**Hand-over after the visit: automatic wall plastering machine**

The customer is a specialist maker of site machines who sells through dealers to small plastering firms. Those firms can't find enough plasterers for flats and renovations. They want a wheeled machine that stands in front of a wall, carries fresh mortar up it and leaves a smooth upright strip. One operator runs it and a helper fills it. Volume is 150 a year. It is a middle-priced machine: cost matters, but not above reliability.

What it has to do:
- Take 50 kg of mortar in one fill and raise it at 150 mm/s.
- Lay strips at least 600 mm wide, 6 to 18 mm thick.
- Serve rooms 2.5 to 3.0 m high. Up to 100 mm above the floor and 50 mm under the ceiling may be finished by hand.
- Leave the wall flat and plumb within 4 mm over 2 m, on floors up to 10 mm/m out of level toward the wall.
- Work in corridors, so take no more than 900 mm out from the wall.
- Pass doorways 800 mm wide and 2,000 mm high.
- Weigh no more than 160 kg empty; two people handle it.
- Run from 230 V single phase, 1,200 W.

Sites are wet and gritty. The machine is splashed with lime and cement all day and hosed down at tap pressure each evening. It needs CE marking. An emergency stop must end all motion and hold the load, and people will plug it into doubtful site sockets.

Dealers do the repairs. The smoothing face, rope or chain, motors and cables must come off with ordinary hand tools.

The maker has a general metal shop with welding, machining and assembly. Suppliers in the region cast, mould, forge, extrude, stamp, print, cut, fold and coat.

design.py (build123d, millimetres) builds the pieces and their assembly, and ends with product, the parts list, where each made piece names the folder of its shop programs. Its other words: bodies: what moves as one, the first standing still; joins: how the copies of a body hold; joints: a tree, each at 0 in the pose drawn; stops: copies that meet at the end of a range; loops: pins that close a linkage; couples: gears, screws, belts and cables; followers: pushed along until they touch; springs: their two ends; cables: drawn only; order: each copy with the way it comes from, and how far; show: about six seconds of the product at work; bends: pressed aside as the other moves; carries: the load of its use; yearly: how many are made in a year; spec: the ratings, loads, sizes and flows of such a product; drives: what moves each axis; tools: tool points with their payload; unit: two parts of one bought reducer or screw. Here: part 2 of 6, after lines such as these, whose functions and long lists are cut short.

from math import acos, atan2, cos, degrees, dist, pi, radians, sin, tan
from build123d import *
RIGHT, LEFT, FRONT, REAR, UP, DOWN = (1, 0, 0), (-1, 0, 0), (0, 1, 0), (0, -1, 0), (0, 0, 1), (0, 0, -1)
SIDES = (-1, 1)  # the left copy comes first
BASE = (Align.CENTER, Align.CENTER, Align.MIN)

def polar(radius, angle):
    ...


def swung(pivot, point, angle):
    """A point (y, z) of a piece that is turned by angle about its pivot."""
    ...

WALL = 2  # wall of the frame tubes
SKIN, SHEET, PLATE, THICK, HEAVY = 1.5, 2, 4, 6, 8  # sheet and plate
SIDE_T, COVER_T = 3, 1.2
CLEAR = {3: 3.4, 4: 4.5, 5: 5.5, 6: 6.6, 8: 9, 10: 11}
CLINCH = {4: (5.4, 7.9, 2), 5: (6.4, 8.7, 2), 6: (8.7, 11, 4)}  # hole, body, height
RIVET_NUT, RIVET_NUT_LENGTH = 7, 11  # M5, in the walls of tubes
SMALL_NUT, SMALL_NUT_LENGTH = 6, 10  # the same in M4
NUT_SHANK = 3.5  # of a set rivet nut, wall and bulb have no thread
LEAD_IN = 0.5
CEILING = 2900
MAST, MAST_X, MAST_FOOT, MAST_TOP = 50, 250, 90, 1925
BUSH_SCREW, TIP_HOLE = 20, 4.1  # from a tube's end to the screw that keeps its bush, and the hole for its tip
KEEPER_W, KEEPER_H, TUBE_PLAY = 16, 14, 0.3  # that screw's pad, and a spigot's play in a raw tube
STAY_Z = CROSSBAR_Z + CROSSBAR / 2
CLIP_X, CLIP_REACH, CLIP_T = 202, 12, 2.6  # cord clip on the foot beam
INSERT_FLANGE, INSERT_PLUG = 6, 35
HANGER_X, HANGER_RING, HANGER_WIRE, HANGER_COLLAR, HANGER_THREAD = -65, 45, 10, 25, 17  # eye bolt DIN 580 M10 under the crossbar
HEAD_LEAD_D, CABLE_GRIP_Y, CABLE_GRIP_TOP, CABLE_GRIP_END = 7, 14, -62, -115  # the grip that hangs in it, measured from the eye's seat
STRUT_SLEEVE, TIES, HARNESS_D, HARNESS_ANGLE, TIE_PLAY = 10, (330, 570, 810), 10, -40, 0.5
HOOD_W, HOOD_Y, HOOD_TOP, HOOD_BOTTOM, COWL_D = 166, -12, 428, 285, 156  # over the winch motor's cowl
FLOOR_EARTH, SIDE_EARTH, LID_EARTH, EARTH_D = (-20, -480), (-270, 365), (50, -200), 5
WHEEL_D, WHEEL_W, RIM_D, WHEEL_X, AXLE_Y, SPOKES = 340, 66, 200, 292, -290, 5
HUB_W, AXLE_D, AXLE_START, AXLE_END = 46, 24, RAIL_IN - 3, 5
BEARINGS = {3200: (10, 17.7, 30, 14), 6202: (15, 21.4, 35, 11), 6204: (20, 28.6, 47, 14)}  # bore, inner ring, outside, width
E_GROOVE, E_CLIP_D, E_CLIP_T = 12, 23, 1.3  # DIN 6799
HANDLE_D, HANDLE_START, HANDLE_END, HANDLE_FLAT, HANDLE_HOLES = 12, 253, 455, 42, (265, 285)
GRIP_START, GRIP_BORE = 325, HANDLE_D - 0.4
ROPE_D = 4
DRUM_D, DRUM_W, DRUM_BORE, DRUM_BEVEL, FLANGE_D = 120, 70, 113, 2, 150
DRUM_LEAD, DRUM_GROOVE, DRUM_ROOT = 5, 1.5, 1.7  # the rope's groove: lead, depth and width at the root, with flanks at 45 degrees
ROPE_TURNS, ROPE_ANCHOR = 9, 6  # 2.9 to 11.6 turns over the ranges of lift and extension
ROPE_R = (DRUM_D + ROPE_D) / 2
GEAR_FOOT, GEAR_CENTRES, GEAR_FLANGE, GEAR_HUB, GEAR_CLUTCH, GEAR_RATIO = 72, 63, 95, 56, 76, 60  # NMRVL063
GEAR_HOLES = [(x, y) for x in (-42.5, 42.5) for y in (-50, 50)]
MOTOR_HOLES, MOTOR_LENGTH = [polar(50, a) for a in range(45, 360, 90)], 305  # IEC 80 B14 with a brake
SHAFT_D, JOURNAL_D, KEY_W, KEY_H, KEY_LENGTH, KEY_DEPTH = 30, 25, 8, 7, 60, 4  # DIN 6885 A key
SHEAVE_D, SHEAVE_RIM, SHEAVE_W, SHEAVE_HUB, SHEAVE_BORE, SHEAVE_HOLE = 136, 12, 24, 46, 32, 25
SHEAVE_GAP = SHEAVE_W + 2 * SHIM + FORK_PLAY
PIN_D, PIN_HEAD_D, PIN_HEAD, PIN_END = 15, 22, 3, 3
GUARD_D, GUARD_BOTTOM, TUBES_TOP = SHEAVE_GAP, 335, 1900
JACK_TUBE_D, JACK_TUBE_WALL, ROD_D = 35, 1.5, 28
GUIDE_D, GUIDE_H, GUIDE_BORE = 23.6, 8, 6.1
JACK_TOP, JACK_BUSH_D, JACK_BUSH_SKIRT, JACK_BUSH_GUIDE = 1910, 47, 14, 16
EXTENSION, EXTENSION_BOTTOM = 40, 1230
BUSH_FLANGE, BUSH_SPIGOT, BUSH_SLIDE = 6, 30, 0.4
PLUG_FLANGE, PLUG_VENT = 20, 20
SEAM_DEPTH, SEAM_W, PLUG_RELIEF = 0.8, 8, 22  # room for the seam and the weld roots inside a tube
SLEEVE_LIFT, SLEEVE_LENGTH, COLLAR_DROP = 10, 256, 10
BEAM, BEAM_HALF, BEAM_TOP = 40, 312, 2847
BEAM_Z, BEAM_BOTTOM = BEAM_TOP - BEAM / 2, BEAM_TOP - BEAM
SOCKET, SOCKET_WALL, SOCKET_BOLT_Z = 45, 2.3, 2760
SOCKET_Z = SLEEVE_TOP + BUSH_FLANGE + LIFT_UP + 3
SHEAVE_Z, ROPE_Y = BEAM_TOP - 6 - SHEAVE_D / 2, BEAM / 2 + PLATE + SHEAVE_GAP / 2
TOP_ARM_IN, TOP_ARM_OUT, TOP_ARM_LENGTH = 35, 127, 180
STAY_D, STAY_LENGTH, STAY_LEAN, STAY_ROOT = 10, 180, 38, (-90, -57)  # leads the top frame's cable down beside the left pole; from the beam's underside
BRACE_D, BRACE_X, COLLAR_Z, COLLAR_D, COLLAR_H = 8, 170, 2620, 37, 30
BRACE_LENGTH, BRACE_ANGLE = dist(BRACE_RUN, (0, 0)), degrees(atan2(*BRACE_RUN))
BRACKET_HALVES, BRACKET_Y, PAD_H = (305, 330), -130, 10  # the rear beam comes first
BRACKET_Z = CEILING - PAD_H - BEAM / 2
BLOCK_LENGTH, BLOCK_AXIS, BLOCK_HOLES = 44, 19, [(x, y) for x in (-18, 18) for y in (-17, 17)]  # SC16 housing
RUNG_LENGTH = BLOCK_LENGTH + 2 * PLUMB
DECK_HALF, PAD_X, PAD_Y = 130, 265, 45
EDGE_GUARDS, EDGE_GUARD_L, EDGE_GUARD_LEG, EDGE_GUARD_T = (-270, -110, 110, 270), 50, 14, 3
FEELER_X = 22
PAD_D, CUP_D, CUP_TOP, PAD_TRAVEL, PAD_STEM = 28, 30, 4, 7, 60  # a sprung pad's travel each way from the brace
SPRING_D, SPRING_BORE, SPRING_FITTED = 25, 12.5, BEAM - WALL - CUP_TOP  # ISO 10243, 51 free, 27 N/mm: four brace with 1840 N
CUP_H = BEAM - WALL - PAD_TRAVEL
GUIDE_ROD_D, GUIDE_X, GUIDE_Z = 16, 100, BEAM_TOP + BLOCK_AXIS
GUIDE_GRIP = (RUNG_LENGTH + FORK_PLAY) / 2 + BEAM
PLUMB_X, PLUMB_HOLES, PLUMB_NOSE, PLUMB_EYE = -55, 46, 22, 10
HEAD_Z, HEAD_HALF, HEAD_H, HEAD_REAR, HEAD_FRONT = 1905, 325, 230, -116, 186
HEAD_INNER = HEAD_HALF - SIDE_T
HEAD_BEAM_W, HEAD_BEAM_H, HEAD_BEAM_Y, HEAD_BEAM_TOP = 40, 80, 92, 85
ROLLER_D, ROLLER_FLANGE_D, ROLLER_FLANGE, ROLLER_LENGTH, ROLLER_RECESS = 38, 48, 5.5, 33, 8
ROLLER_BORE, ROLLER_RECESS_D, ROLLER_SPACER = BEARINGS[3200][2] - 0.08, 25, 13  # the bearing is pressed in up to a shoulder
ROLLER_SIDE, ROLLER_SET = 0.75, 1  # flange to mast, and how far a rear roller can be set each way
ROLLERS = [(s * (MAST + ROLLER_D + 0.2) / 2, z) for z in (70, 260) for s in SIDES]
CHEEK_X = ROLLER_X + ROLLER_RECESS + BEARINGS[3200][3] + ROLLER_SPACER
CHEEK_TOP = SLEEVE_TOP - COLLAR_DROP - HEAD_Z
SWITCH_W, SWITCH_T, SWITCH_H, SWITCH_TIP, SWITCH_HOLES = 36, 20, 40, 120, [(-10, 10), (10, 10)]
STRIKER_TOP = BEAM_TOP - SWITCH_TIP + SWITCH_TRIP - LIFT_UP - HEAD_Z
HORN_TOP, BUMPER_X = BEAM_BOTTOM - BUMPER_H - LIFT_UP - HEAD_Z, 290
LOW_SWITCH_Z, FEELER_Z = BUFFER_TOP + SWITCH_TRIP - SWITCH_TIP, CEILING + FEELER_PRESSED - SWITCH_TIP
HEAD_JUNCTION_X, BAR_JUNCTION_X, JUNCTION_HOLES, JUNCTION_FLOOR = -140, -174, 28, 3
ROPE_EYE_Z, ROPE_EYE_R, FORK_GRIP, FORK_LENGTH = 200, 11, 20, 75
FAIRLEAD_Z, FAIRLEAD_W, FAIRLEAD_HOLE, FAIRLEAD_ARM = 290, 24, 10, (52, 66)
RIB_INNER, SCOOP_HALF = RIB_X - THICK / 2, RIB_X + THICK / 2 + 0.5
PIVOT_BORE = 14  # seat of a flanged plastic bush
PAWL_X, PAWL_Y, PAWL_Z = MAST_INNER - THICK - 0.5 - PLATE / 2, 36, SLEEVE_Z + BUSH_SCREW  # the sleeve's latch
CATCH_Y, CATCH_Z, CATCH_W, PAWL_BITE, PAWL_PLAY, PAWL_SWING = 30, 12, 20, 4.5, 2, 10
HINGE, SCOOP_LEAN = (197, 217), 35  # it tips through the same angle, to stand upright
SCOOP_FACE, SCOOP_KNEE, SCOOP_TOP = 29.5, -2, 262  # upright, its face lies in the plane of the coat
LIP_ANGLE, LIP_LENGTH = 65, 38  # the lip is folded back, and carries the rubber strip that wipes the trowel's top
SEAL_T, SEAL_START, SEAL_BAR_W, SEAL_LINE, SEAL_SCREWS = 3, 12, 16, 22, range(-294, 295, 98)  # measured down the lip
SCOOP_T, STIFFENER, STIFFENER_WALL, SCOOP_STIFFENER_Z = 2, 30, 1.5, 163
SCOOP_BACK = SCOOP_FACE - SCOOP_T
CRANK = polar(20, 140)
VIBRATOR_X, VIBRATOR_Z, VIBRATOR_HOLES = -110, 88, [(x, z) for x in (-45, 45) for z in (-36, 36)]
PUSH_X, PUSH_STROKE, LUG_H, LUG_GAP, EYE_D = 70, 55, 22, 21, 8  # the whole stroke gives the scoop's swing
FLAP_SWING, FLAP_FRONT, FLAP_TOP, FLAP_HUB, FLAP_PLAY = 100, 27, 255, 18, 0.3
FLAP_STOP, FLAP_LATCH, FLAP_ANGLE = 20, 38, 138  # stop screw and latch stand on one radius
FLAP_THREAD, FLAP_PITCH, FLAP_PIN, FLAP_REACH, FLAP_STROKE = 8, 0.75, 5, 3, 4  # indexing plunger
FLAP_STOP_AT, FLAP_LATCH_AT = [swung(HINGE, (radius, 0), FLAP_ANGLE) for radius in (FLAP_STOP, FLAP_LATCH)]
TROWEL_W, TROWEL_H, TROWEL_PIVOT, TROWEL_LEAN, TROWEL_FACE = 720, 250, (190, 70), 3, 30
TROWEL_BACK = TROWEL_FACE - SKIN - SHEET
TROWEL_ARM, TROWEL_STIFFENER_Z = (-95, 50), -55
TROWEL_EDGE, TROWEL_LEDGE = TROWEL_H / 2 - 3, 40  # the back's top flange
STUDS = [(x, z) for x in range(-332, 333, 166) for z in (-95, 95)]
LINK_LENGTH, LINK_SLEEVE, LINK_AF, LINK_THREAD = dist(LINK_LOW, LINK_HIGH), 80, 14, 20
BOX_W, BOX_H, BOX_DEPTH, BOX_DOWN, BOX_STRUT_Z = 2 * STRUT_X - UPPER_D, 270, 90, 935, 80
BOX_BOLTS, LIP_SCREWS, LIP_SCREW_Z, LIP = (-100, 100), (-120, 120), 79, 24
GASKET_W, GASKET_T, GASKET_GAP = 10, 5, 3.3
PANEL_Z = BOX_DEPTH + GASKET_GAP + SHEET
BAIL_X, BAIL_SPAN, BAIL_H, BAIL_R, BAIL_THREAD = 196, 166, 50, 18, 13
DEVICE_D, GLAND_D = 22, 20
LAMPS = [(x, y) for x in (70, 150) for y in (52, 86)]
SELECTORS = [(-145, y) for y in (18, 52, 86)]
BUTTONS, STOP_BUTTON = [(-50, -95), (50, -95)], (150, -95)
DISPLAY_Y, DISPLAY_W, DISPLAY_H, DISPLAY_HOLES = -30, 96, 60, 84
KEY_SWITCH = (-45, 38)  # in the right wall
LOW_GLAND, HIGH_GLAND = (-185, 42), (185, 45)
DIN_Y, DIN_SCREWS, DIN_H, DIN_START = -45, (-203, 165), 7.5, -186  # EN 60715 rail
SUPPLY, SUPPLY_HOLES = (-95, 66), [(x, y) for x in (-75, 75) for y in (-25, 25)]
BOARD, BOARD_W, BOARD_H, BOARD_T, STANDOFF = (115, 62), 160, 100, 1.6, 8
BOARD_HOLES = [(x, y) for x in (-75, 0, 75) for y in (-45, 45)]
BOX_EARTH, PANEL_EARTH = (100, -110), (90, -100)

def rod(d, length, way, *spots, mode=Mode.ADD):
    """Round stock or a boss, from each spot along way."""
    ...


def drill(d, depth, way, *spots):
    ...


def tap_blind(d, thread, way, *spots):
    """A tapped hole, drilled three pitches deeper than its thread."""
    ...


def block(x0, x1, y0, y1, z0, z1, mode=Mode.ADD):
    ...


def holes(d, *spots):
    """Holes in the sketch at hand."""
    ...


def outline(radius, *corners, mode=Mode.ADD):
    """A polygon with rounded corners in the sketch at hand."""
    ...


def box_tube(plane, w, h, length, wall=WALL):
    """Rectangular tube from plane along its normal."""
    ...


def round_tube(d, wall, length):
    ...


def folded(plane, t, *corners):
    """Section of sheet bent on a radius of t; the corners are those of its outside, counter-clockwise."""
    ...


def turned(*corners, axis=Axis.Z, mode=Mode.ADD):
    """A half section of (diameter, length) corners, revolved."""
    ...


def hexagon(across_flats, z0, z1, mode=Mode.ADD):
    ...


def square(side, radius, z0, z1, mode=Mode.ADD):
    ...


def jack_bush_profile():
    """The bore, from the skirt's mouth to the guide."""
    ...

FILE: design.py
def make_jack_bush():
    """Caps the jack's tube and guides the rod; a screw's tip stands in the tube's wall."""
    bore = ROD_D + TUBE_PLAY
    with BuildPart() as p:
        turned(*jack_bush_profile(), (bore, JACK_BUSH_GUIDE - LEAD_IN), (bore + 2 * LEAD_IN, JACK_BUSH_GUIDE), (JACK_BUSH_D, JACK_BUSH_GUIDE), (JACK_BUSH_D, -JACK_BUSH_SKIRT))
        drill(3, JACK_BUSH_D / 4, LEFT, (JACK_BUSH_D / 2, 0, -JACK_BUSH_SKIRT / 2))
    return p.part


def make_screw_guide():
    """Steadies the lead screw's free end in the rod, and stops the nut."""
    with BuildPart() as p:
        rod(GUIDE_D, GUIDE_H, UP, (0, 0, 0))
        chamfer(p.edges().filter_by(GeomType.CIRCLE), LEAD_IN)
        drill(GUIDE_BORE, GUIDE_H, UP, (0, 0, 0))
    return p.part


# ---------------------------------------------------------------- extensions and sleeves

def make_extension():
    with BuildPart() as p:
        box_tube(Plane.XY, EXTENSION, EXTENSION, BEAM_BOTTOM - EXTENSION_BOTTOM)
        drill(CLEAR[4], WALL, LEFT, (EXTENSION / 2, 0, BUSH_SCREW))
        drill(CLEAR[8], EXTENSION, LEFT, (EXTENSION / 2, 0, SOCKET_BOLT_Z - EXTENSION_BOTTOM))
    return p.part


BUSH_SIDE, BUSH_BORE = MAST - 2 * WALL - TUBE_PLAY, EXTENSION + BUSH_SLIDE
PLUG_SIDE, PLUG_SPIGOT = MAST - 2 * WALL - BUSH_SLIDE, EXTENSION - 2 * WALL - TUBE_PLAY


def relief(side, flat, radius, z0, z1, faces=1):
    """A shallow channel up the face that looks toward -x, or up all four."""
    with BuildSketch(Plane.XY.offset(z0)) as section, PolarLocations(side / 2 - SEAM_DEPTH + radius, faces, start_angle=180):
        SlotCenterToCenter(flat, 2 * radius, rotation=90)
    extrude(section.sketch, amount=z1 - z0, mode=Mode.SUBTRACT)


# Bushes and plugs are finished to the measured lot of tube, whose seam lies opposite their screws
def make_mast_bush():
    """The flange is flush with its tube, for the rollers; the spigot points up from its seat, and a screw's tip stands in its hole."""
    with BuildPart() as p:
        square(MAST, 2 * WALL, -BUSH_FLANGE, 0)
        square(BUSH_SIDE, 3, 0, BUSH_SPIGOT)
        square(BUSH_BORE, 4.2, -BUSH_FLANGE, BUSH_SPIGOT, mode=Mode.SUBTRACT)
        relief(BUSH_SIDE, SEAM_W, 4, 0, BUSH_SPIGOT)
        drill(TIP_HOLE, 4, LEFT, (BUSH_SIDE / 2, 0, BUSH_SCREW))
    return p.part


def make_slide_plug():
    """It bears in the mast near its four corners only."""
    with BuildPart() as p:
        square(PLUG_SIDE, 4, -PLUG_FLANGE, 0)
        square(PLUG_SPIGOT, 3, 0, BUSH_SPIGOT)
        relief(PLUG_SIDE, PLUG_RELIEF, 6, -PLUG_FLANGE, 0, faces=4)
        relief(PLUG_SPIGOT, SEAM_W, 6, 0, BUSH_SPIGOT)
        drill(PLUG_VENT, PLUG_FLANGE + BUSH_SPIGOT, DOWN, (0, 0, BUSH_SPIGOT))
        drill(4, PLUG_SPIGOT / 2, LEFT, (PLUG_SPIGOT / 2, 0, BUSH_SCREW))
    return p.part


def make_sleeve():
    """Of the mast's own section, so that the rollers meet no step."""
    with BuildPart() as p:
        box_tube(Plane.XY, MAST, MAST, SLEEVE_LENGTH)
        drill(CLEAR[4], WALL, LEFT, *[(MAST / 2, 0, z) for z in (BUSH_SCREW, SLEEVE_LENGTH - BUSH_SCREW)])
    return p.part


def make_sleeve_collar():
    """The head's cheek lifts it by the tongue."""
    with BuildPart() as p:
        with BuildSketch():
            RectangleRounded(MAST + 10, MAST + 10, 8)
            outline(3, (-45, 12), (0, 12), (0, MAST / 2 + 5), (-45, MAST / 2 + 5))
            RectangleRounded(MAST + 0.4, MAST + 0.4, 4.2, mode=Mode.SUBTRACT)
        extrude(amount=PLATE)
    return p.part


def make_pawl_pad():
    """Takes the lower bush's screw and the pawl's pivot."""
    with BuildPart() as p:
        with BuildSketch(Plane.YZ):
            outline(3, (-8, -9), (PAWL_Y + 10, -9), (PAWL_Y + 10, 9), (-8, 9))
            holes(4, (0, 0))
            holes(6, (PAWL_Y, 0))
        extrude(amount=THICK / 2, both=True)
    return p.part


def make_pawl():
    """Its weight swings its toe under the head's catch, which so drives the sleeve down against the friction of its bushes.
    Just above the mast's top its tail lands on the crossbar and swings the toe clear, and the head goes on alone.
    Its slot rides on the head of the bush's screw, so that it can neither drop nor be thrown over."""
    stem, toe, tail = CATCH_Y - PAWL_Y, HEAD_Z + CATCH_Z - PAWL_PLAY - PAWL_Z, STAY_Z + 1 - PAWL_Z + 6
    head, play = CAP_HEADS[4][0], 0.3
    short = degrees(play / PAWL_Y)
    with BuildPart() as p:
        with BuildSketch(Plane.YZ):
            outline(0, (10, 0), (0, 10), (-42, 10), (-47, 5), (-47, -20), (-70, -26), (-70, tail), (-58, tail), (-58, -38), (-18, -32), (-18, toe - 10), (-11, toe - 10),
                    (stem + PAWL_BITE, toe - 2), (stem + PAWL_BITE, toe), (stem, toe), (stem, toe + 16), (10, -10))
            Circle(10)
            with Locations((-64, tail)):
                Circle(6)
            holes(EYE_D + 0.3, (0, 0))
            with BuildLine(mode=Mode.PRIVATE) as track:
                CenterArc((0, 0), PAWL_Y, 180 + short, PAWL_SWING - 2 * short)
            SlotArc(track.wire(), head + 2 * play, mode=Mode.SUBTRACT)
        extrude(amount=PLATE / 2, both=True)
    return p.part


def make_catch():
    with BuildPart() as p:
        with BuildSketch():
            outline(2, (-CATCH_W / 2, CATCH_Y), (CATCH_W / 2, CATCH_Y), (CATCH_W / 2, HEAD_BEAM_Y - HEAD_BEAM_W / 2), (-CATCH_W / 2, HEAD_BEAM_Y - HEAD_BEAM_W / 2))
        extrude(amount=THICK)
    return p.part


# ---------------------------------------------------------------- top frame and ceiling bracket, MIG welded

def make_top_beam():
    with BuildPart() as p:
        box_tube(Plane.YZ.offset(-BEAM_HALF), BEAM, BEAM, 2 * BEAM_HALF)
        drill(SMALL_NUT, WALL, REAR, *[(-CHEEK_X - THICK / 2 + across, BEAM / 2, BEAM / 2 - down) for across, down in SWITCH_HOLES])
        drill(SMALL_NUT, WALL, FRONT, *[(s * JUNCTION_HOLES / 2, -BEAM / 2, 0) for s in SIDES])
        drill(RIVET_NUT, WALL, UP, *[(s * BUMPER_X, 0, -BEAM / 2) for s in SIDES])
    return p.part


def make_top_socket():
    # Telescoping tube, sold with its seam removed
    with BuildPart() as p:
        box_tube(Plane.XY, SOCKET, SOCKET, BEAM_BOTTOM - SOCKET_Z, SOCKET_WALL)
        drill(CLEAR[8], SOCKET, LEFT, (SOCKET / 2, 0, SOCKET_BOLT_Z - SOCKET_Z))
    return p.part


def make_top_arm():
    """Carries a linear block and, turned over for the left side, the plumb rod's eye; it shields the guide rod from splashes."""
    root, tip = -BEAM / 2, -BEAM / 2 - TOP_ARM_LENGTH
    with BuildPart() as p:
        with BuildSketch():
            outline(3, (TOP_ARM_IN, tip), (TOP_ARM_OUT, tip), (TOP_ARM_OUT, root), (TOP_ARM_IN, root))
            holes(CLEAR[5], *[(GUIDE_X + x, BRACKET_Y + y) for x, y in BLOCK_HOLES])
            holes(CLEAR[8], (-PLUMB_X, BRACKET_Y))
        extrude(amount=PLATE / 2, both=True)
    return p.part


def make_arm_rib():
    with BuildPart() as p:
        with BuildSketch(Plane.YZ):
            outline(2, (0, 0), (4 - TOP_ARM_LENGTH, 0), (4 - TOP_ARM_LENGTH, -8), (0, 2 * WALL + PLATE - BEAM))
        extrude(amount=THICK / 2, both=True)
    return p.part


def make_stay_lug():
    """Hangs from the top beam's wall side, and points the stay at the left pole."""
    top = BEAM - 2 * WALL
    with BuildPart() as p:
        with BuildSketch(Plane.XZ):
            outline(4, (-66, top), (-66, -2), (-108, -45), (-126, -100), (-58, -67), (-16, -39), (-16, top))
        extrude(amount=-PLATE)
    return p.part


def make_stay():
    """Keeps the top frame's cable away from the lift rope and the head."""
    with BuildPart() as p:
        rod(STAY_D, STAY_LENGTH, UP, (0, 0, 0))
    return p.part


def make_sheave_plate():
    height = BEAM_TOP - PLATE - SHEAVE_Z
    with BuildPart() as p:
        with BuildSketch(Plane.XZ):
            outline(2, (-45, height), (-45, height - 36), (-18, -20), (18, -20), (45, height - 36), (45, height))
            holes(PIN_D + 0.2, (0, 0))
        extrude(amount=-PLATE)
    return p.part


def make_sheave_hood():
    """The upper sheave's outer cheek. Its two ends stand on edge on the top beam's face, and keep the rope in the groove."""
    top, front, half = BEAM_TOP - PLATE - SHEAVE_Z, SHEAVE_GAP + 2 * PLATE, SHEAVE_D / 2 + ROPE_D / 2 + PLATE
    with BuildPart() as p:
        extrude(folded(Plane.XY.offset(-20), PLATE, (half, 0), (half, front), (-half, front), (-half, 0)), amount=top + 20)
        with BuildSketch(Plane.XZ):
            for s in SIDES:
                outline(0, (s * 18, -20), (s * half, -20), (s * half, -4), (s * (half - 14), -4))
            outline(8, (-56, top + 8), (0, 18), (56, top + 8))
        extrude(amount=-front, mode=Mode.SUBTRACT)
        drill(PIN_D + 0.2, PLATE, REAR, (0, front, 0))
    return p.part


def make_brace():
    """Mitred to the collar below and to the top beam above."""
    with BuildPart() as p:
        rod(BRACE_D, BRACE_LENGTH + 4 * BRACE_D, UP, (0, 0, -2 * BRACE_D))
        split(bisect_by=Plane((0, 0, 0), z_dir=(cos(radians(BRACE_ANGLE)), 0, sin(radians(BRACE_ANGLE)))))
        split(bisect_by=Plane((0, 0, BRACE_LENGTH), z_dir=(sin(radians(BRACE_ANGLE)), 0, -cos(radians(BRACE_ANGLE)))))
    return p.part


def make_brace_collar():
    with BuildPart() as p:
        round_tube(COLLAR_D, (COLLAR_D - ROD_D - 0.4) / 2, COLLAR_H)
        chamfer(p.edges().filter_by(GeomType.CIRCLE), LEAD_IN)
    return p.part


def ceiling_beam(half, plumb_rod):
    z = GUIDE_Z - BRACKET_Z
    with BuildPart() as p:
        box_tube(Plane.YZ.offset(-half), BEAM, BEAM, 2 * half)
        drill(GUIDE_ROD_D + 0.1, BEAM, FRONT, *[(s * GUIDE_X, -BEAM / 2, z) for s in SIDES])
        if plumb_rod:
            drill(PLUMB_NOSE + 0.25, BEAM, FRONT, (PLUMB_X, -BEAM / 2, z))
            drill(RIVET_NUT, WALL, FRONT, *[(PLUMB_X + s * PLUMB_HOLES / 2, -BEAM / 2, z) for s in SIDES])
    return p.part


def make_front_ceiling_beam():
    return ceiling_beam(BRACKET_HALVES[1], plumb_rod=False)


def make_rear_ceiling_beam():
    return ceiling_beam(BRACKET_HALVES[0], plumb_rod=True)


def make_pad_rung():
    """Guides two pads: their cups in its top wall, their stems in its bottom one."""
    with BuildPart() as p:
        box_tube(Plane.XZ.offset(-RUNG_LENGTH / 2), BEAM, BEAM, RUNG_LENGTH)
        drill(CUP_D + 0.5, WALL, DOWN, *[(0, s * PAD_Y, BEAM / 2) for s in SIDES])
        drill(CLEAR[6], WALL, UP, *[(0, s * PAD_Y, -BEAM / 2) for s in SIDES])
    return p.part


def cup_profile():
    """The bore, from the mouth to the spring's seat."""
    bore = SPRING_D + 0.6
    return [(bore + 2 * LEAD_IN, -CUP_H), (bore, LEAD_IN - CUP_H), (bore, -CUP_TOP)]


def make_pad_cup():
    """Stands on its spring and carries a rubber pad; the stem screws through its top."""
    with BuildPart() as p:
        turned(*cup_profile(), (6, -CUP_TOP), (6, 0), (CUP_D - 2 * LEAD_IN, 0), (CUP_D, -LEAD_IN), (CUP_D, LEAD_IN - CUP_H), (CUP_D - 2 * LEAD_IN, -CUP_H))
    return p.part


def make_feeler_tab():
    """Hangs the ceiling switch from the deck."""
    height = CEILING - PAD_H - SHEET - FEELER_Z
    with BuildPart() as p:
        with BuildSketch(Plane.YZ):
            outline(3, (-SWITCH_W / 2, 0), (SWITCH_W / 2, 0), (SWITCH_W / 2, height), (-SWITCH_W / 2, height))
            holes(4, *SWITCH_HOLES)
        extrude(amount=PLATE / 2, both=True)
    return p.part


def make_deck():
    """Closes the middle of the bracket over the plumb slide; its flanges are the windows' inner sides."""
    with BuildPart() as p:
        extrude(folded(Plane.XZ, SHEET, (DECK_HALF, -BEAM), (DECK_HALF, 0), (-DECK_HALF, 0), (-DECK_HALF, -BEAM)), amount=RUNG_LENGTH / 2, both=True)
        drill(24, SHEET, DOWN, (PLUMB_X, 0, 0))  # for the plumb rod's bolt
        drill(16, SHEET, DOWN, (FEELER_X - SWITCH_T / 2, 0, 0))  # for the ceiling switch's plunger
    return p.part


def make_guide_rod():
    tip = GUIDE_GRIP + E_CLIP_T + PIN_END
    with BuildPart() as p:
        rod(GUIDE_ROD_D, 2 * tip, UP, (0, 0, -tip))
        chamfer(p.edges().filter_by(GeomType.CIRCLE), 1)
        for s in SIDES:
            z0, z1 = s * GUIDE_GRIP, s * (GUIDE_GRIP + E_CLIP_T + 0.05)
            turned((E_GROOVE, z0), (E_CLIP_D, z0), (E_CLIP_D, z1), (E_GROOVE, z1), mode=Mode.SUBTRACT)
    return p.part


# ---------------------------------------------------------------- head

def make_head_beam():
    with BuildPart() as p:
        box_tube(Plane.YZ.offset(-HEAD_INNER), HEAD_BEAM_W, HEAD_BEAM_H, 2 * HEAD_INNER)
        drill(SMALL_NUT, WALL, DOWN, *[(HEAD_JUNCTION_X + s * JUNCTION_HOLES / 2, 0, HEAD_BEAM_H / 2) for s in SIDES])
        drill(CLEAR[5], WALL, UP, (0, 0, -HEAD_BEAM_H / 2))  # vent
    return p.part


def make_cheek():
    """Carries four rollers; its top lifts the sleeve, its step strikes the upper limit switch, and its horn stops on a bumper under the top beam."""
    rear = HEAD_BEAM_Y - HEAD_BEAM_W / 2
    with BuildPart() as p:
        with BuildSketch(Plane.YZ):
            outline(3, (-62, 50), (40, 12), (rear, 12), (rear, HEAD_BEAM_TOP), (rear + 34, HEAD_BEAM_TOP), (rear + 34, 100), (64, CHEEK_TOP),
                    (42, STRIKER_TOP), (17, STRIKER_TOP), (17, HORN_TOP), (-8, HORN_TOP), (-8, CHEEK_TOP), (-62, CHEEK_TOP))
            outline(15, (-40, 100), (-18, 60), (22, 48), (36, 96), (76, 114), (46, 238), (-40, 238), mode=Mode.SUBTRACT)
            holes(10.2, *[(y, z) for y, z in ROLLERS if y > 0])
            with Locations(*[(y, z) for y, z in ROLLERS if y < 0]):
                SlotCenterToCenter(2 * ROLLER_SET, 10.2, mode=Mode.SUBTRACT)  # the rear rollers are set against the mast
        extrude(amount=THICK / 2, both=True)
    return p.part


def side_plate(side):
    """Carries the pivots of scoop and trowel, and the stop and the latch of a folding side."""
    (y, z), boss = HINGE, HEAD_H - HINGE[1]
    back, room = FLAP_LATCH_AT[0] - boss, FLAP_LATCH + boss
    with BuildPart() as p:
        extrude(folded(Plane.XY, SIDE_T, (-35, HEAD_REAR), (0, HEAD_REAR), (0, y + room)), amount=z + room)
        with BuildSketch(Plane.YZ):
            outline(0, (HEAD_REAR, 0), (HEAD_FRONT, 0), (HEAD_FRONT, z - boss), (y, z - boss), HINGE, FLAP_LATCH_AT, (back, FLAP_LATCH_AT[1]), (back, HEAD_H), (HEAD_REAR, HEAD_H))
            SlotCenterPoint(swung(HINGE, (FLAP_LATCH / 2, 0), FLAP_ANGLE), HINGE, 2 * boss)
            with Locations(TROWEL_PIVOT):
                Circle(15)
            holes(10.2, HINGE, TROWEL_PIVOT)
            holes(5, FLAP_STOP_AT)
            holes(FLAP_THREAD, FLAP_LATCH_AT)
        extrude(amount=-35, mode=Mode.INTERSECT)
        if side < 0:
            mirror(about=Plane.YZ, mode=Mode.REPLACE)
    return p.part


def make_left_side_plate():
    return side_plate(-1)


def make_right_side_plate():
    return side_plate(1)


def make_folding_side():
    """Raised, it closes one end of the trough, with its front edge just clear of the coat; it folds down to let the scoop be washed out.
    Its slot rides on the stop screw. The latch drops into its hole when it is up, and before its front edge when it is down."""
    short = degrees(FLAP_PLAY / FLAP_STOP)
    with BuildPart() as p:
        with BuildSketch(Plane.YZ) as blank:
            outline(0, (0, -FLAP_HUB), (FLAP_FRONT, -FLAP_HUB), (FLAP_FRONT, FLAP_TOP), (-120, FLAP_TOP), (-140, FLAP_TOP - 30), polar(FLAP_LATCH + 10, FLAP_ANGLE + 20), (0, 0))
            Circle(FLAP_HUB)
            fillet([v for v in blank.vertices() if dist((v.X, v.Y), (0, 0)) > FLAP_STOP], 6)
            with BuildLine(mode=Mode.PRIVATE) as track:
                CenterArc((0, 0), FLAP_STOP, FLAP_ANGLE - FLAP_SWING + short, FLAP_SWING - 2 * short)
            SlotArc(track.wire(), 5 + 2 * FLAP_PLAY, mode=Mode.SUBTRACT)
            holes(12 + FLAP_PLAY, (0, 0))
            holes(FLAP_PIN + FLAP_PLAY, polar(FLAP_LATCH, FLAP_ANGLE))
        extrude(amount=SHEET / 2, both=True)
    return p.part


def make_rope_lug():
    """Stands on edge, and is welded all round the head beam; its arm carries the fairlead."""
    rear, front = HEAD_BEAM_Y - HEAD_BEAM_W / 2 - 10, HEAD_BEAM_Y + HEAD_BEAM_W / 2 + 8
    bottom, top, eye = HEAD_BEAM_TOP - HEAD_BEAM_H - 8, HEAD_BEAM_TOP + 8, (ROPE_Y, ROPE_EYE_Z)
    with BuildPart() as p:
        with BuildSketch(Plane.YZ):
            outline(0, (rear, bottom), (front, bottom), (front, top), swung(eye, (ROPE_EYE_R, 0), 35), swung(eye, (ROPE_EYE_R, 0), 200), (rear, top))
            outline(0, eye, (HEAD_BEAM_Y, top), (FAIRLEAD_ARM[1], FAIRLEAD_Z), (FAIRLEAD_ARM[0], FAIRLEAD_Z), (FAIRLEAD_ARM[0], ROPE_EYE_Z + ROPE_EYE_R), (ROPE_Y, ROPE_EYE_Z + ROPE_EYE_R))
            with Locations(eye):
                Circle(ROPE_EYE_R)
            with Locations((HEAD_BEAM_Y, HEAD_BEAM_TOP - HEAD_BEAM_H / 2)):
                RectangleRounded(HEAD_BEAM_W + 0.4, HEAD_BEAM_H + 0.4, 2 * WALL, mode=Mode.SUBTRACT)
            holes(EYE_D + 0.3, eye)
        extrude(amount=THICK / 2, both=True)
    return p.part


def make_fairlead():
    """The rope runs through it, so that the fork can't topple and kink the rope when that goes slack."""
    rear, front = ROPE_Y - FAIRLEAD_HOLE, FAIRLEAD_ARM[1] + 4
    with BuildPart() as p:
        with BuildSketch():
            outline(6, (-FAIRLEAD_W / 2, rear), (FAIRLEAD_W / 2, rear), (FAIRLEAD_W / 2, front), (-FAIRLEAD_W / 2, front))
            holes(FAIRLEAD_HOLE, (0, ROPE_Y))
        extrude(amount=PLATE)
    return p.part

def make_rod_lug():
    with BuildPart() as p:
        with BuildSketch(Plane.YZ):
            Polygon((-15, 0), (15, 0), (12, LUG_H), (-12, LUG_H), align=None)
            with Locations((0, LUG_H)):
                Circle(12)
            holes(EYE_D + 0.3, (0, LUG_H))
        extrude(amount=PLATE / 2, both=True)
    return p.part


def roller_profiles():
    """Outside and bore of a roller, each from the tread's end."""
    shoulder = ROLLER_LENGTH - ROLLER_FLANGE
    return ([(ROLLER_D - 2, 0), (ROLLER_D, 1), (ROLLER_D, shoulder), (ROLLER_FLANGE_D, shoulder)],
            [(ROLLER_RECESS_D, 0), (ROLLER_RECESS_D, ROLLER_RECESS), (ROLLER_BORE, ROLLER_RECESS), (ROLLER_BORE, ROLLER_LENGTH - 1), (ROLLER_BORE + 2, ROLLER_LENGTH)])


def make_roller():
    outside, bore = roller_profiles()
    with BuildPart() as p:
        turned(*outside, (ROLLER_FLANGE_D, ROLLER_LENGTH), *reversed(bore))
    return p.part


def make_scoop():
    knee = (SCOOP_FACE, SCOOP_KNEE)
    with BuildPart() as p:
        extrude(folded(Plane.YZ, SCOOP_T, swung(knee, (0, -LIP_LENGTH), -LIP_ANGLE), knee, (SCOOP_FACE, SCOOP_TOP)), amount=SCOOP_HALF, both=True)
        drill(CLINCH[4][0], SCOOP_T, (0, *polar(1, 180 - LIP_ANGLE)), *[(x, *swung(knee, (0, -SEAL_LINE), -LIP_ANGLE)) for x in SEAL_SCREWS])
    return p.part


def make_seal_bar():
    # Clamps the rubber strip to the scoop's lip
    with BuildPart() as p:
        with BuildSketch():
            RectangleRounded(2 * SCOOP_HALF, SEAL_BAR_W, 2)
            holes(CLEAR[4], *[(x, 0) for x in SEAL_SCREWS])
        extrude(amount=SHEET)
    return p.part


def make_scoop_rib():
    top, knee = SCOOP_STIFFENER_Z + 22, (SCOOP_BACK, SCOOP_KNEE + SCOOP_T * tan(radians(LIP_ANGLE / 2)))
    with BuildPart() as p:
        with BuildSketch(Plane.YZ):
            outline(4, knee, (SCOOP_BACK, top + 55), (SCOOP_BACK - 8, top + 55), (-8, top), (-8, 42), (-26, 22), (-26, 4), (-10, -10), swung(knee, (0, 8 - LIP_LENGTH), -LIP_ANGLE))
            holes(PIVOT_BORE, (0, 0))
            holes(6, CRANK)
        extrude(amount=THICK / 2, both=True)
    return p.part


def make_stiffener():
    with BuildPart() as p:
        box_tube(Plane.YZ.offset(-RIB_INNER), STIFFENER, STIFFENER, 2 * RIB_INNER, STIFFENER_WALL)
        drill(CLEAR[4], STIFFENER_WALL, UP, (0, 0, -STIFFENER / 2))  # vent
    return p.part


def make_vibrator_pad():
    with BuildPart() as p:
        with BuildSketch():
            RectangleRounded(120, 98, 6)
            RectangleRounded(70, 64, 10, mode=Mode.SUBTRACT)
            holes(6, *VIBRATOR_HOLES)
        extrude(amount=HEAVY)
    return p.part


def make_trowel_back():
    """Under the scoop its top flange is wide, for the seal to wipe."""
    face, flange = TROWEL_BACK + SHEET, 16
    with BuildPart() as p:
        extrude(folded(Plane.YZ, SHEET, (face - flange, -TROWEL_EDGE), (face, -TROWEL_EDGE), (face, TROWEL_EDGE), (face - TROWEL_LEDGE, TROWEL_EDGE)), amount=TROWEL_W / 2, both=True)
        for s in SIDES:
            block(*sorted((s * SCOOP_HALF, s * TROWEL_W / 2)), face - TROWEL_LEDGE, face - flange, 0, TROWEL_EDGE, mode=Mode.SUBTRACT)
        drill(CLEAR[4], SHEET, REAR, *[(x, face, z) for x, z in STUDS])
    return p.part


def make_trowel_blade():
    """The wearing face, with flush studs."""
    with BuildPart() as p:
        with BuildSketch(Plane.XZ.offset(-TROWEL_FACE)):
            RectangleRounded(TROWEL_W, TROWEL_H, 4)
            holes(4, *STUDS)
        extrude(amount=SKIN)
    return p.part


def make_trowel_rib():
    y, z = TROWEL_ARM
    with BuildPart() as p:
        with BuildSketch(Plane.YZ):
            outline(4, (TROWEL_BACK, -110), (TROWEL_BACK, 110), (12, 110), (-8, z + 14), (y - 11, z + 11), (y - 11, z - 10), (-16, 8), (-10, -76), (12, -110))
            holes(PIVOT_BORE, (0, 0))
            holes(6, TROWEL_ARM)
        extrude(amount=THICK / 2, both=True)
    return p.part


def make_link_sleeve():
    with BuildPart() as p:
        hexagon(LINK_AF, 0, LINK_SLEEVE)
        tap_blind(8, LINK_THREAD, UP, (0, 0, 0))
        tap_blind(8, LINK_THREAD, DOWN, (0, 0, LINK_SLEEVE))
    return p.part


# ---------------------------------------------------------------- control box

def make_control_tray():
    x, y, bend = BOX_W / 2, BOX_H / 2, 2 * SKIN
    with BuildPart() as p:
        extrude(folded(Plane.XZ, SKIN, (-x, BOX_DEPTH), (-x, 0), (x, 0), (x, BOX_DEPTH)), amount=y - bend - SKIN, both=True)
        extrude(folded(Plane.YZ, SKIN, (-y, BOX_DEPTH), (-y, 0), (y, 0), (y, BOX_DEPTH)), amount=x - bend - SKIN, both=True)
        for s in SIDES:
            block(*sorted((s * x, s * (x - SKIN))), SKIN + 0.2 - y, y - SKIN - 0.2, bend + SKIN, BOX_DEPTH)
            block(-x, x, *sorted((s * y, s * (y - SKIN))), bend + SKIN, BOX_DEPTH)
            drill(CLINCH[6][0], SKIN, (-s, 0, 0), *[(s * x, along, BOX_STRUT_Z) for along in BOX_BOLTS])
            drill(CLINCH[5][0], SKIN, (0, -s, 0), *[(across, s * y, LIP_SCREW_Z) for across in LIP_SCREWS])
        drill(DEVICE_D + 0.3, SKIN, LEFT, (x, *KEY_SWITCH))
        drill(GLAND_D + 0.5, SKIN, FRONT, (LOW_GLAND[0], -y, LOW_GLAND[1]))
        drill(GLAND_D + 0.5, SKIN, REAR, (HIGH_GLAND[0], y, HIGH_GLAND[1]))
        drill(CLEAR[5], SKIN, UP, *[(across, DIN_Y, 0) for across in DIN_SCREWS])
        drill(EARTH_D, SKIN, UP, (*BOX_EARTH, 0))
        drill(CLEAR[4], SKIN, UP, *[(SUPPLY[0] + a, SUPPLY[1] + b, 0) for a, b in SUPPLY_HOLES])
        drill(4.2, SKIN, UP, *[(BOARD[0] + a, BOARD[1] + b, 0) for a, b in BOARD_HOLES])
    return p.part


def make_control_panel():
    y = BOX_H / 2 + SHEET
    with BuildPart() as p:
        extrude(folded(Plane.YZ, SHEET, (y, -LIP), (y, 0), (-y, 0), (-y, -LIP)), amount=BOX_W / 2, both=True)
        with BuildSketch():
            with Locations(*LAMPS, *SELECTORS, *BUTTONS, STOP_BUTTON):
                Circle((DEVICE_D + 0.3) / 2)  # IEC 60947-5-1 mounting hole
            with Locations((0, DISPLAY_Y)):
                RectangleRounded(73, 49, 1)
                with GridLocations(DISPLAY_HOLES, 1, 2, 1):
                    Circle(CLEAR[3] / 2)
            with GridLocations(2 * BAIL_X, BAIL_SPAN, 2, 2):
                Circle(CLEAR[6] / 2)
            with Locations(PANEL_EARTH):
                Circle(EARTH_D / 2)
        extrude(amount=-SHEET, mode=Mode.SUBTRACT)
        for s in SIDES:
            drill(CLEAR[5], SHEET, (0, -s, 0), *[(x, s * y, LIP_SCREW_Z - PANEL_Z) for x in LIP_SCREWS])
    return p.part


def make_panel_handle():
    half = BAIL_SPAN / 2
    with BuildPart() as p:
        with BuildLine(Plane.YZ):
            FilletPolyline((-half, 0), (-half, BAIL_H), (half, BAIL_H), (half, 0), radius=BAIL_R)
        with BuildSketch(), Locations((0, -half)):
            Circle(HANDLE_D / 2)
        sweep()
        tap_blind(6, BAIL_THREAD, UP, *[(0, s * half, 0) for s in SIDES])
    return p.part


def make_control_board():
    with BuildPart() as p:
        with BuildSketch():
            Rectangle(BOARD_W, BOARD_H)
            holes(3.2, *BOARD_HOLES)
        extrude(amount=BOARD_T)
    return p.part


# ---------------------------------------------------------------- standard parts

CAP_HEADS = {4: (7, 4, 3), 5: (8.5, 5, 4), 6: (10, 6, 5), 10: (16, 10, 8)}  # ISO 4762: across, high, key
BUTTON_HEADS = {3: (5.7, 1.65, 2), 4: (7.6, 2.2, 2.5), 5: (9.5, 2.75, 3), 6: (10.5, 3.3, 4)}  # ISO 7380
HEXAGONS = {4: (7, 2.8, 3.2), 5: (8, 3.5, 4.7), 6: (10, 4, 5.2), 8: (13, 5.3, 6.8), 10: (16, 6.4, 8.4), 16: (24, 10, 14.8)}  # flats, head, nut
LOCK_NUTS = {4: 5, 6: 7, 8: 9.2, 10: 11.4}
WASHERS = {6: (6.4, 12, 1.6), 8: (8.4, 16, 1.6), 10: (10.5, 20, 2)}
WIDE_WASHERS = {6: (6.4, 18, 1.6), 8: (8.4, 24, 2)}
LOCK_WASHER, WEDGE_WASHER, LUG_T, LUG_END = 0.6, 1.8, 0.8, (18, 0, 2.4)
SHOULDER_HEADS = {8: (13, 5.5, 4, 6), 12: (18, 9, 6, 10)}  # ISO 7379: across, high, key, thread


def make_cap_screw(d, length):
    across, high, key = CAP_HEADS[d]
    with BuildPart() as p:
        turned((0, -length), (d - 1, -length), (d, 0.5 - length), (d, 0), (across, 0), (across, 0.9 * high), (0.9 * across, high), (0, high))
        hexagon(key, 0.45 * high, high, mode=Mode.SUBTRACT)
    return p.part


def make_button_screw(d, length):
    across, high, key = BUTTON_HEADS[d]
    with BuildPart() as p:
        turned((0, -length), (d - 1, -length), (d, 0.5 - length), (d, 0), (across, 0), (across, 0.15 * high), (0.85 * across, 0.55 * high), (0.55 * across, high), (0, high))
        hexagon(key, 0.4 * high, high, mode=Mode.SUBTRACT)
    return p.part


def make_bolt(d, length):
    with BuildPart() as p:
        turned((0, -length), (d - 1.2, -length), (d, 0.6 - length), (d, 0), (0, 0))
        hexagon(HEXAGONS[d][0], 0, HEXAGONS[d][1])
    return p.part


def make_set_screw(d, length):
    with BuildPart() as p:
        turned((0, -length), (d - 1.2, -length), (d, 0.6 - length), (d, 0), (0, 0))
        hexagon(d / 2, -0.4 * length, 0, mode=Mode.SUBTRACT)
    return p.part


def make_shoulder_screw(d, shoulder, thread):
    across, high, key, size = SHOULDER_HEADS[d]
    tip = -shoulder - thread
    with BuildPart() as p:
        turned((0, tip), (size - 1.2, tip), (size, tip + 0.6), (size, -shoulder), (d, -shoulder), (d, 0), (across, 0), (across, high - 0.6), (across - 1.2, high), (0, high))
        hexagon(key, high / 2, high, mode=Mode.SUBTRACT)
    return p.part


def make_nut(d, height=None, flats=None):
    with BuildPart() as p:
        hexagon(flats or HEXAGONS[d][0], 0, height or HEXAGONS[d][2])
        drill(d, 20, UP, (0, 0, 0))
    return p.part


def make_lock_nut(d):
    flats, _, height = HEXAGONS[d]
    with BuildPart() as p:
        hexagon(flats, 0, height)
        turned((0, height), (0.94 * flats, height), (0.8 * flats, LOCK_NUTS[d]), (0, LOCK_NUTS[d]))
        drill(d, LOCK_NUTS[d], UP, (0, 0, 0))
    return p.part


def make_wing_nut():
    """DIN 315 M6; the wings lie along x."""
    with BuildPart() as p:
        with BuildSketch(Plane.XZ):
            for s in SIDES:
                outline(1.5, *[(s * x, z) for x, z in ((4, 1), (12, 7.8), (15.3, 13.8), (10.5, 15.8), (4, 7))][::s])
        extrude(amount=1.2, both=True)
        turned((6, 0), (12, 0), (9.6, 7.8), (6, 7.8))
    return p.part


def make_ring(bore, outside, height):
    with BuildPart() as p:
        round_tube(outside, (outside - bore) / 2, height)
    return p.part


def make_rivet_nut(d, outside, length):
    with BuildPart() as p:
        turned((d + 0.4, 0), (outside, 0), (outside, length), (d, length), (d, NUT_SHANK), (d + 0.4, NUT_SHANK))
    return p.part


def make_dowel(d, length):
    with BuildPart() as p:
        rod(d, length, UP, (0, 0, 0))
        chamfer(p.edges().filter_by(GeomType.CIRCLE), LEAD_IN)
    return p.part


def make_clinch_nut(d):
    shank, body, height = CLINCH[d]
    with BuildPart() as p:
        turned((d, -0.9), (shank, -0.9), (shank, 0), (body, 0), (body, height), (d, height))
    return p.part


def make_stud(d, length):
    with BuildPart() as p:
        turned((0, 0), (d, 0), (d, length - 0.5), (d - 1, length), (0, length))
    return p.part


def make_e_clip():
    """Open toward +x."""
    with BuildPart() as p:
        round_tube(E_CLIP_D, (E_CLIP_D - E_GROOVE) / 2, E_CLIP_T)
        block(0, E_CLIP_D, -5, 5, 0, E_CLIP_T, mode=Mode.SUBTRACT)
    return p.part


def make_circlip(groove, back, thick):
    """It tapers from its back to the two lugs, which point toward +x."""
    with BuildPart() as p:
        with BuildSketch():
            with Locations((-back / 4, 0)):
                Circle(groove / 2 + 3 * back / 4)
            with Locations((groove / 2 + 1.5, 0)):
                RectangleRounded(5.6, 9.4, 1.5)
            holes(groove, (0, 0))
            holes(2, *[(groove / 2 + 2, s * 2.6) for s in SIDES])
            Rectangle(groove, 1.2, align=(Align.MIN, Align.CENTER), mode=Mode.SUBTRACT)
        extrude(amount=thick)
    return p.part


def make_inner_ring(size):
    bore, ring, _, width = BEARINGS[size]
    return make_ring(bore, ring, width)


def make_outer_ring(size):
    _, ring, outside, width = BEARINGS[size]
    return make_ring(ring + 0.6, outside, width)


def make_roller_ring(inner):
    bore, ring, outside, width = BEARINGS[3200]
    play, wall = (0, bore) if inner else (0.05, outside)
    with BuildPart() as p:
        turned((wall, 0), (ring + play, 0), (ring + play, 2 - play), (24 + play, 2 - play), (24 + play, width - 2 + play), (ring + play, width - 2 + play), (ring + play, width), (wall, width))
    return p.part


def make_pivot_bush():
    with BuildPart() as p:
        turned((12.06, 1), (20, 1), (20, 0), (PIVOT_BORE + 0.08, 0), (PIVOT_BORE + 0.08, -8), (12.06, -8))
    return p.part


def make_key():
    with BuildPart() as p:
        with BuildSketch():
            SlotOverall(KEY_LENGTH, KEY_W)
        extrude(amount=KEY_H)
    return p.part


def make_eye_bolt():
    with BuildPart() as p:
        rod(18, 9, RIGHT, (-4.5, 0, 0))
        rod(8, 40, UP, (0, 0, 0))
        drill(EYE_D + 0.05, 9, RIGHT, (-4.5, 0, 0))
    return p.part


def make_hanger_eye():
    """The ring hangs below its seat."""
    with BuildPart() as p:
        with Locations(Pos(0, 0, -HANGER_RING / 2) * Rot(90, 0, 0)):
            Torus((HANGER_RING - HANGER_WIRE) / 2, HANGER_WIRE / 2)
        turned((0, HANGER_THREAD), (9, HANGER_THREAD), (10, HANGER_THREAD - LEAD_IN), (10, 0), (HANGER_COLLAR, 0), (HANGER_COLLAR, -5), (HANGER_COLLAR - 8, -8), (0, -8))
    return p.part


def make_cable_grip():
    wire, radius = 3, CABLE_GRIP_Y / 2
    crown = HANGER_WIRE - HANGER_RING + wire / 2 - radius + 0.03
    with BuildPart() as p:
        with BuildLine(Plane.YZ):
            Line((radius, CABLE_GRIP_TOP - 10), (radius, crown))
            RadiusArc((radius, crown), (-radius, crown), -radius)
            Line((-radius, crown), (-radius, crown - 5))
        with BuildSketch(Plane.XY.offset(CABLE_GRIP_TOP - 10)), Locations((0, radius)):
            Circle(wire / 2)
        sweep()
        with Locations((0, CABLE_GRIP_Y, CABLE_GRIP_TOP)):
            Cylinder(8.5, 18, align=(Align.CENTER, Align.CENTER, Align.MAX))
        with Locations((0, CABLE_GRIP_Y, CABLE_GRIP_END)):
            Cone(4.5, 6, CABLE_GRIP_TOP - CABLE_GRIP_END, align=BASE)
        drill(HEAD_LEAD_D + 0.4, CABLE_GRIP_TOP - CABLE_GRIP_END, UP, (0, CABLE_GRIP_Y, CABLE_GRIP_END))
    return p.part


def make_rope_fork():
    """Its origin is the pin."""
    half = FORK_GRIP / 2 - 0.25
    with BuildPart() as p:
        rod(18, 2 * half, RIGHT, (-half, 0, 0))
        block(-half, half, -9, 9, 0, 24)
        turned((0, 24), (9, 24), (9, FORK_LENGTH - 6), (6, FORK_LENGTH), (0, FORK_LENGTH))
        block(-4, 4, -9, 9, -9, 16, mode=Mode.SUBTRACT)
        drill(EYE_D + 0.5, 2 * half, RIGHT, (-half, 0, 0))
    return p.part


def make_rope_coil():
    with BuildPart() as p:
        with BuildLine() as lay:
            Helix(DRUM_LEAD, ROPE_TURNS * DRUM_LEAD, ROPE_R, center=(0, 0, ROPE_ANCHOR))
        with BuildSketch(Plane(lay.line @ 0, z_dir=lay.line % 0)) as section:
            Circle(ROPE_D / 2)
        sweep(section.sketch, lay.line, is_frenet=True)
        rod(ROPE_D - 0.6, 10, LEFT, (ROPE_R, 0, ROPE_ANCHOR))
        rod(9, 14, LEFT, (DRUM_BORE / 2 - 0.2, 0, ROPE_ANCHOR))  # end stop
    return p.part


def make_tube_insert():
    with BuildPart() as p:
        square(MAST, 2 * WALL, 0, INSERT_FLANGE)
        square(MAST - 2 * WALL + 0.08, WALL, -INSERT_PLUG, 0)
        drill(16, INSERT_FLANGE + INSERT_PLUG, DOWN, (0, 0, INSERT_FLANGE))
    return p.part


def make_tube_cap():
    with BuildPart() as p:
        square(BEAM, 2 * WALL, 0, 3)
        square(BEAM - 2 * WALL + 0.08, WALL, -12, 0)
        square(BEAM - 4 * WALL, 1, -12, 0, mode=Mode.SUBTRACT)
    return p.part


def make_levelling_foot():
    with BuildPart() as p:
        turned((0, 0), (50, 0), (50, 5), (26, 14), (16, 14), (16, 150), (0, 150))
        hexagon(19, 14, 24)
    return p.part


def make_rubber_foot(d, height, screw=5):
    """With a steel washer moulded in under the screw's head."""
    with BuildPart() as p:
        turned((CLEAR[screw], 0), (d, 0), (d - 4, height), (12, height), (12, 4), (CLEAR[screw], 4))
    return p.part


def make_trowel_seal():
    # It lies on the scoop's lip, which runs along -z; its edge presses on the trowel's top flange in every position
    with BuildPart() as p:
        with BuildSketch(Plane.YZ):
            Polygon((0, -SEAL_START), (0, -LIP_LENGTH), (3.5, -LIP_LENGTH - 7.5), (6.5, -LIP_LENGTH - 5), (SEAL_T, 1.5 - LIP_LENGTH), (SEAL_T, -SEAL_START), align=None)
        extrude(amount=SCOOP_HALF, both=True)
        drill(CLEAR[4], SEAL_T, FRONT, *[(x, 0, -SEAL_LINE) for x in SEAL_SCREWS])
    return p.part


def make_edge_guard():
    """Its origin lies on the corner that it covers."""
    inside = EDGE_GUARD_LEG - EDGE_GUARD_T
    with BuildPart() as p:
        block(-EDGE_GUARD_L / 2, EDGE_GUARD_L / 2, -EDGE_GUARD_T, inside, -inside, EDGE_GUARD_T)
        fillet(p.edges().filter_by(Axis.X).sort_by(Axis((0, 0, 0), (0, -1, 1)))[-1], EDGE_GUARD_T)
        block(-EDGE_GUARD_L / 2, EDGE_GUARD_L / 2, 0, inside, -inside, 0, mode=Mode.SUBTRACT)
    return p.part


def make_grommet():
    with BuildPart() as p:
        turned((6, 2), (17, 2), (17, 0), (12, 0), (12, -COVER_T), (17, -COVER_T), (17, -COVER_T - 2), (6, -COVER_T - 2))
    return p.part


def make_guard_bush():
    plug = GUARD_D - 2 * SKIN + 0.08
    with BuildPart() as p:
        turned((18, 2), (GUARD_D - 1, 2), (GUARD_D - 1, 0), (plug, 0), (plug, -12), (16, -12), (16, 1))
    return p.part


def make_earth_lug():
    """The barrel points toward +x."""
    with BuildPart() as p:
        rod(10, LUG_T, UP, (0, 0, 0))
        block(0, 10, -2, 2, 0, LUG_T)
        rod(4.6, LUG_END[0] - 9, LEFT, LUG_END)
        drill(5.3, LUG_T, UP, (0, 0, 0))
    return p.part


def make_gland():
    with BuildPart() as p:
        turned((0, -9), (GLAND_D, -9), (GLAND_D, 20), (23, 20), (23, 24), (17, 29), (0, 29))
        hexagon(24, 0, 4)
        hexagon(24, 8, 20)
        drill(13.2, 38, UP, (0, 0, -9))
    return p.part


def make_cord_clip():
    """A P-clip; its loop lies toward -x from the screw."""
    with BuildPart() as p:
        block(-CLIP_REACH, 5, -5, 5, 0, CLIP_T)
        rod(7.6, 10, FRONT, (-CLIP_REACH, -5, 3.8))
        drill(5, 10, FRONT, (-CLIP_REACH, -5, 3.8))
        drill(CLEAR[4], CLIP_T, UP, (0, 0, 0))
    return p.part


def make_cable_tie(bar, lead):
    """Round a bar, and the lead that lies beside it toward +x."""
    apart = (bar + lead) / 2 + TIE_PLAY
    angle = degrees(acos((bar - lead) / 2 / apart))
    with BuildPart() as p:
        with BuildSketch():
            for band, mode in ((0.5, Mode.ADD), (0, Mode.SUBTRACT)):
                (x0, y0), (x1, y1) = polar(bar / 2 + band, angle), polar(lead / 2 + band, angle)
                Circle(bar / 2 + band, mode=mode)
                with Locations((apart, 0)):
                    Circle(lead / 2 + band, mode=mode)
                outline(0, (x0, -y0), (apart + x1, -y1), (apart + x1, y1), (x0, y0), mode=mode)
        extrude(amount=2.3, both=True)
    return p.part


def make_gasket():
    """Foam tape round the panel's underside; the tray's edges squeeze it by a third."""
    with BuildPart() as p:
        block(-BOX_W / 2, BOX_W / 2, -BOX_H / 2, BOX_H / 2, -GASKET_T, 0)
        fillet(p.edges().filter_by(Axis.X).group_by(Axis.Z)[-1], SHEET)
        block(GASKET_W - BOX_W / 2, BOX_W / 2 - GASKET_W, GASKET_W - BOX_H / 2, BOX_H / 2 - GASKET_W, -GASKET_T, 0, mode=Mode.SUBTRACT)
    return p.part


def make_corner_seal():
    """A bead up an inside corner of the tray, which also fills the bend relief."""
    with BuildPart() as p:
        block(0, 3 * SKIN, 0, 3 * SKIN, 0, 3 * SKIN)
        fillet([e for e in p.edges() if e.center().length < 2 * SKIN], 2 * SKIN)
        with BuildSketch(Plane.XY.offset(3 * SKIN)):
            Polygon((SKIN, SKIN), (SKIN + 5, SKIN), (SKIN + 5, SKIN + 2), (SKIN + 2, SKIN + 5), (SKIN, SKIN + 5), align=None)
        extrude(amount=BOX_DEPTH - 3 * SKIN - (GASKET_T - GASKET_GAP))
    return p.part


# ---------------------------------------------------------------- bought units

def make_wheel_hub():
    _, _, seat, width = BEARINGS[6204]
    seat -= 0.08  # press fit in plastic
    half = [(42, HUB_W / 2 - width), (seat, HUB_W / 2 - width), (seat, HUB_W / 2), (62, HUB_W / 2), (70, 19), (RIM_D - 26, 11), (RIM_D - 14, 28), (RIM_D + 10, 28), (RIM_D + 10, 25), (RIM_D, 25)]
    with BuildPart() as p:
        turned(*half, *[(d, -z) for d, z in reversed(half)])
        with BuildSketch(), PolarLocations(0, SPOKES, start_angle=54):
            outline(6, (38, -5), (80, -27), (86, 0), (80, 27), (38, 5))
        extrude(amount=HUB_W, both=True, mode=Mode.SUBTRACT)
    return p.part


def make_tyre():
    r, side = WHEEL_D / 2, WHEEL_W / 2
    with BuildPart() as p:
        with BuildSketch(Plane.XZ):
            with BuildLine():
                Polyline((RIM_D / 2 + 5, -28), (RIM_D / 2 + 5, -25), (RIM_D / 2, -25), (RIM_D / 2, 25), (RIM_D / 2 + 5, 25), (RIM_D / 2 + 5, 28))
                FilletPolyline((RIM_D / 2 + 5, 28), (r - 42, side), (r, side), (r, -side), (r - 42, -side), (RIM_D / 2 + 5, -28), radius=22)
            make_face()
            with Locations((r, -7), (r, 7), (r - 3.5, 22), (r - 3.5, -22), (r - 32, side), (r - 32, -side)):
                Circle(2, mode=Mode.SUBTRACT)  # tread and sidewall grooves
        revolve(axis=Axis.Z)
    return p.part


def make_lever_grip():
    length = HANDLE_END - GRIP_START
    with BuildPart() as p:
        turned((GRIP_BORE, 0), (28, 0), (28, 18), (21, 20), (25, length / 2 + 10), (22, length - 2), (17, length + 3), (0, length + 3), (0, length), (GRIP_BORE, length))
    return p.part


def make_gear_case():
    worm, top = (0, 0, GEAR_CENTRES), GEAR_CENTRES + 39
    with BuildPart() as p:
        with BuildSketch(Plane.YZ):
            outline(14, (-GEAR_FOOT, -GEAR_FOOT), (GEAR_FOOT, -GEAR_FOOT), (GEAR_FOOT, top), (-GEAR_FOOT, top))
        extrude(amount=28, both=True)
        block(-53, 53, -GEAR_FOOT, GEAR_FOOT, -GEAR_FOOT, 8 - GEAR_FOOT)
        rod(104, 106, RIGHT, (-53, 0, 0))
        rod(56, GEAR_FLANGE, FRONT, worm)
        rod(120, 8, REAR, (0, GEAR_FLANGE, GEAR_CENTRES))
        for x in (-20, -6, 8):
            block(x, x + 12 - 3, -60, 60, top - 8, top, mode=Mode.SUBTRACT)  # cooling ribs
        drill(104, 30.4, RIGHT, (-15.2, 0, 0))
        drill(40.1, 106, RIGHT, (-53, 0, 0))
        drill(25.1, 110, FRONT, (0, -55.1, GEAR_CENTRES))
        drill(30.1, 10.2, FRONT, (0, -51.1, GEAR_CENTRES))
        drill(30.1, 47, REAR, (0, GEAR_FLANGE, GEAR_CENTRES))
        drill(80.1, 3.5, REAR, (0, GEAR_FLANGE, GEAR_CENTRES))
        drill(CLEAR[6], 8, REAR, *[(x, GEAR_FLANGE, GEAR_CENTRES + z) for x, z in MOTOR_HOLES])
        drill(CLEAR[8], 8, UP, *[(x, y, -GEAR_FOOT) for x, y in GEAR_HOLES])
    return p.part


def make_worm_wheel():
    """With the hollow shaft, and the disc springs and ring nut that set the torque limiter."""
    length = GEAR_HUB + GEAR_CLUTCH
    with BuildPart() as p:
        rod(40, length, RIGHT, (-GEAR_HUB, 0, 0))
        rod(100, 30, RIGHT, (-15, 0, 0))
        rod(63, 5, RIGHT, (GEAR_HUB + 2, 0, 0))
        rod(58, 9, RIGHT, (GEAR_HUB + 7, 0, 0))
        drill(JOURNAL_D, length, RIGHT, (-GEAR_HUB, 0, 0))
        block(-GEAR_HUB, GEAR_CLUTCH, -KEY_W / 2, KEY_W / 2, 0, JOURNAL_D / 2 + 3.3, mode=Mode.SUBTRACT)
    return p.part


def make_worm():
    """Its origin lies on the motor's flange."""
    with BuildPart() as p:
        rod(25, GEAR_FLANGE + 51, REAR, (0, -4, 0))
        rod(30, 42, REAR, (0, -4, 0))
        rod(30, 10, REAR, (0, -GEAR_FLANGE - 41, 0))  # thrust bearing
        drill(19, 41, REAR, (0, 0, 0))
        block(-3, 3, -41, 0, 0, 12.3, mode=Mode.SUBTRACT)
    return p.part


def make_winch_motor():
    with BuildPart() as p:
        turned((0, -3), (80, -3), (80, 0), (120, 0), (120, 16), (136, 26), (136, 165), (COWL_D, 165), (COWL_D, MOTOR_LENGTH - 15), (136, MOTOR_LENGTH), (0, MOTOR_LENGTH), axis=Axis.Y)
        with BuildSketch(Plane.XZ.offset(-30)), PolarLocations(72, 24):
            Rectangle(14, 3)
        extrude(amount=-135)
        block(-44, 44, 40, 128, 60, 118)  # terminal box with the brake's rectifier and current relay
        turned((0, -3), (20.1, -3), (20.1, 34.9), (76, 34.9), (76, 150.1), (20.1, 150.1), (20.1, 179.8), (92, 179.8), (92, 188.2), (22, 188.2), (22, 267), (140, 267),
               (140, 291), (0, 291), axis=Axis.Y, mode=Mode.SUBTRACT)
        drill(6, 14, FRONT, *[(x, 0, z) for x, z in MOTOR_HOLES])
    return p.part


def make_winch_rotor():
    """Keyed shaft, rotor, brake disc and fan."""
    with BuildPart() as p:
        turned((0, -40), (19, -40), (19, -3), (20, -3), (20, 35), (75, 35), (75, 150), (20, 150), (20, 180), (90, 180), (90, 188), (20, 188), (20, 271), (130, 271),
               (130, 275), (34, 287), (0, 287), axis=Axis.Y)
        block(-3, 3, -36, -6, 0, 12)
    return p.part
